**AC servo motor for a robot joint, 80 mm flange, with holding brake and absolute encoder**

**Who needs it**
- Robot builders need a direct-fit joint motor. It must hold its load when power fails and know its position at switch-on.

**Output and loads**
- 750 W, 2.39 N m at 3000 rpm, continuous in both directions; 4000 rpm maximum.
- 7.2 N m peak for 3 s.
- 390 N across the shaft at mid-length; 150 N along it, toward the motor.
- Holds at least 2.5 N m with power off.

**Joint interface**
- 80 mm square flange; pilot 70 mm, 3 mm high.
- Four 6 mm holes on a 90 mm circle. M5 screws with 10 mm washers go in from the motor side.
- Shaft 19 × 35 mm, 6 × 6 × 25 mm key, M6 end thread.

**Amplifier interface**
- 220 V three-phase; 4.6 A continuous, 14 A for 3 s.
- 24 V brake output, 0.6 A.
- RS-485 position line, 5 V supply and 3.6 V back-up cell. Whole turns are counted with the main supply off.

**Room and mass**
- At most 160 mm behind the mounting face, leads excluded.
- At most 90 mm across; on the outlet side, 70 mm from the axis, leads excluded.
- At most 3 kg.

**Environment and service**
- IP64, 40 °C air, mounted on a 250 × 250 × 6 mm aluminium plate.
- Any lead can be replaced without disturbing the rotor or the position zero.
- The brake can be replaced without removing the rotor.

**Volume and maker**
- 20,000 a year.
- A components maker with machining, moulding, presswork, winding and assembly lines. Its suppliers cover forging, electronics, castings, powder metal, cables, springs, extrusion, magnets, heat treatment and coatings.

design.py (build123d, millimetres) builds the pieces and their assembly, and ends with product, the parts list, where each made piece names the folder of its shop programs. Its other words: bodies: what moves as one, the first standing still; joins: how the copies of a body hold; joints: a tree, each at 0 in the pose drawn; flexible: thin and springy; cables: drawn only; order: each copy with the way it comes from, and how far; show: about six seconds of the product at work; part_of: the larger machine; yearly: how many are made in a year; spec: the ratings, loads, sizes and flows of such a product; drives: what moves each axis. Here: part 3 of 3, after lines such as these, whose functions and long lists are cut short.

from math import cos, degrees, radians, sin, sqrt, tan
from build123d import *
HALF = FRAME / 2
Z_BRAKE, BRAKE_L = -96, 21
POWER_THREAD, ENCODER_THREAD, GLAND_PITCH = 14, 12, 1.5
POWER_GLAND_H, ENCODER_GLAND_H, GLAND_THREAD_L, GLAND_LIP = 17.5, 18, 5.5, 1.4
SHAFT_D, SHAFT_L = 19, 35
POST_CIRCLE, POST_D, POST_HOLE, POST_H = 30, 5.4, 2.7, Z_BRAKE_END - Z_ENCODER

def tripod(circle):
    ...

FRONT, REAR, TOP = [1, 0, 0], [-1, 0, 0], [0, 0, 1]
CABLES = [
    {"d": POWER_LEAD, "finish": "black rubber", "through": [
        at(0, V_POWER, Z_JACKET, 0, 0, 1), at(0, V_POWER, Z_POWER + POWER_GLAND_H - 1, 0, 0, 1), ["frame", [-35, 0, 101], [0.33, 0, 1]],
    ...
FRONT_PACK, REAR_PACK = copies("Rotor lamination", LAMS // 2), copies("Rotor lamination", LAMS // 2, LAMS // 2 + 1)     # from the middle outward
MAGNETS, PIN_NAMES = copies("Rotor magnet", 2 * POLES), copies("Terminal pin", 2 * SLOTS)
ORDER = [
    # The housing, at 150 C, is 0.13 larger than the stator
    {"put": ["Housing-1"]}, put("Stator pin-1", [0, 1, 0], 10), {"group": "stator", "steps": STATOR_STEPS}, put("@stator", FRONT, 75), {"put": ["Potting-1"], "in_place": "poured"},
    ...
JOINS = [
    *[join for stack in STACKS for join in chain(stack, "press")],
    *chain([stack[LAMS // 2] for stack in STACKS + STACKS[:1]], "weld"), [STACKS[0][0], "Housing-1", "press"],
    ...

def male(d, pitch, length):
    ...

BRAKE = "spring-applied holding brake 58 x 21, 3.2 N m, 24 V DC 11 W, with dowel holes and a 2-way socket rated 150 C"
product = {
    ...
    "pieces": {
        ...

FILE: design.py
        "Brake": {"bought": BRAKE, "material": "steel", "finish": "zinc steel", "grams": 255,
                  "threads": [{"male": False, "d": 2.5, "pitch": 0.45, "from": [x, y, -BRAKE_L], "to": [x, y, 6 - BRAKE_L]} for x, y in tripod(POST_CIRCLE)]},
        "Brake disc": {"bought": BRAKE, "material": "friction composite", "finish": "#6b5a48 plastic", "grams": 8},
        "Encoder magnet": {"bought": "MAGNET 10x2.5"},    # N35SH, magnetised across its diameter
        "Angle sensor": {"bought": "magnetic angle sensor chip MT6835, TSSOP-16, 125 C", "material": "epoxy", "finish": "black plastic", "grams": 0.1},
        "Board socket": {"bought": "side-entry board socket, 7 ways at 1.25 mm, keyed, 1 A, 150 C", "material": "PPS-GF40", "finish": "#e8e4d4 plastic", "grams": 0.3},
        "Service socket": {"bought": "side-entry board socket, 3 ways at 1.25 mm, all with pins, keyed, 1 A, 150 C", "material": "PPS-GF40", "finish": "#e8e4d4 plastic", "grams": 0.2},
        "Board plug": {"bought": "crimp plug, 7 ways at 1.25 mm, keyed and latched, 1 A, 150 C", "material": "PPS-GF40", "finish": "white plastic", "grams": 0.2},
        "Brake coil plug": {"bought": "crimp plug, 2 ways at 1.25 mm, keyed and latched, 1 A, 150 C", "material": "PPS-GF40", "finish": "white plastic", "grams": 0.1},      # it lies on the hot coil body
        "Phase socket": {"bought": "right-angle board socket, 3 ways at 5 mm, keyed, 400 V 15 A, 150 C", "material": "PPS-GF40", "finish": "black plastic", "grams": 1.8},
        "Phase plug": {"bought": "crimp plug, 3 ways at 5 mm, keyed and latched, 400 V 15 A, 150 C", "material": "PPS-GF40", "finish": "white plastic", "grams": 1.6},
        "Power gland": {"bought": "cable gland M14 x 1.5 for 5 to 9 mm, glass-filled nylon, with silicone insert and sealing ring, IP68, 125 C", "material": "PA6-GF30", "finish": "#1c1f24 plastic", "grams": 5,
                        "threads": male(POWER_THREAD, GLAND_PITCH, GLAND_THREAD_L)},
        "Encoder gland": {"bought": "cable gland M12 x 1.5 for 3 to 7 mm, glass-filled nylon, with silicone insert and sealing ring, IP68, 125 C", "material": "PA6-GF30", "finish": "#1c1f24 plastic", "grams": 4,
                          "threads": male(ENCODER_THREAD, GLAND_PITCH, GLAND_THREAD_L)},
        "Power plug": {"bought": "power plug, 4 ways, keyed and latched, 600 V 15 A", "material": "PA6", "finish": "white plastic", "grams": 6},
        "Encoder plug": {"bought": "encoder plug, 9 ways with 7 pins, keyed and latched", "material": "PA6", "finish": "white plastic", "grams": 8},
        "Brake plug": {"bought": "brake plug, 2 ways, keyed and latched", "material": "PA6", "finish": "white plastic", "grams": 3},
        "Earth lug": {"bought": "ring terminal M3 for 0.75 mm2, earth", "material": "copper", "finish": "tin"},
        "Lock washer": {"bought": "toothed lock washer DIN 6797 A 3.2", "material": "spring steel", "finish": "zinc steel"},
        "Earth screw": {"bought": "ISO7045 M3x5"},
        "Retainer screw": {"bought": "ISO10642 M3x8", "finish": "blackened steel"},
        "Tie screw": {"bought": "ISO4762 M4x90", "finish": "blackened steel"},
        "Cover screw": {"bought": "ISO4762 M3x12", "finish": "blackened steel"},
        "Brake screw": {"bought": "ISO4762 M3x25", "finish": "blackened steel"},
        "Box screw": {"bought": "pan head screw M2.5 x 20 with captive washer and a sealing patch on its thread", "material": "stainless steel 304", "finish": "stainless steel", "threads": male(2.5, 0.45, 19.5)},
        "Board screw": {"bought": "ISO7045 M2.5x20", "finish": "stainless steel"},
        "Set screw": {"bought": "ISO4026 M3x4"},
    },
    "bodies": {
        "frame": ["Housing-1"],
        "rotor": ["Shaft-1", "Shaft key-1", *FRONT_PACK, *REAR_PACK, *MAGNETS, "Balance ring-1", "Balance ring-2", "Magnet band-1", "Front bearing inner ring-1", "Rear bearing inner ring-1",
                  "Shaft snap ring-1", "Hub key-1", "Brake hub-1", "Hub snap ring-1", "Brake disc-1", "Magnet holder-1", "Set screw-1", "Encoder magnet-1"],
    },
    "joins": JOINS,
    "joints": [{"name": "shaft", "type": "hinge", "on": "frame", "moves": "rotor", "at": [0, 0, HALF], "axis": FRONT}],
    "drives": [{"joint": "shaft", "by": ["Coil-1", "Rotor magnet-1"], "rated": 2.39, "peak": 7.2, "speed": 4000 * 6, "brake": True}],
    "cables": CABLES,
    "order": ORDER,
    "show": [{"move": {"shaft": 90}, "seconds": 0.8}, {"move": {"shaft": 180}, "seconds": 0.8}, {"move": {"shaft": 1260}, "seconds": 3, "steady": True},
             {"move": {"shaft": 1080}, "seconds": 1.4}],
    "part_of": "robot joint",
    "spec": {"grams": 2500, "volts": 220, "watts": 750, "ip": 64, "mates": [["Front flange-1", "PCD 90"], ["Shaft-1", "M6"]],
             "loads": [{"on": "Shaft-1", "newtons": 390, "way": [0, 0, -1], "at": [SHAFT_L / 2, 0, HALF]}, {"on": "Shaft-1", "newtons": 150, "way": REAR, "at": [SHAFT_L, 0, HALF]},
                       {"joint": "shaft", "newton_metres": 7.2}]},
}
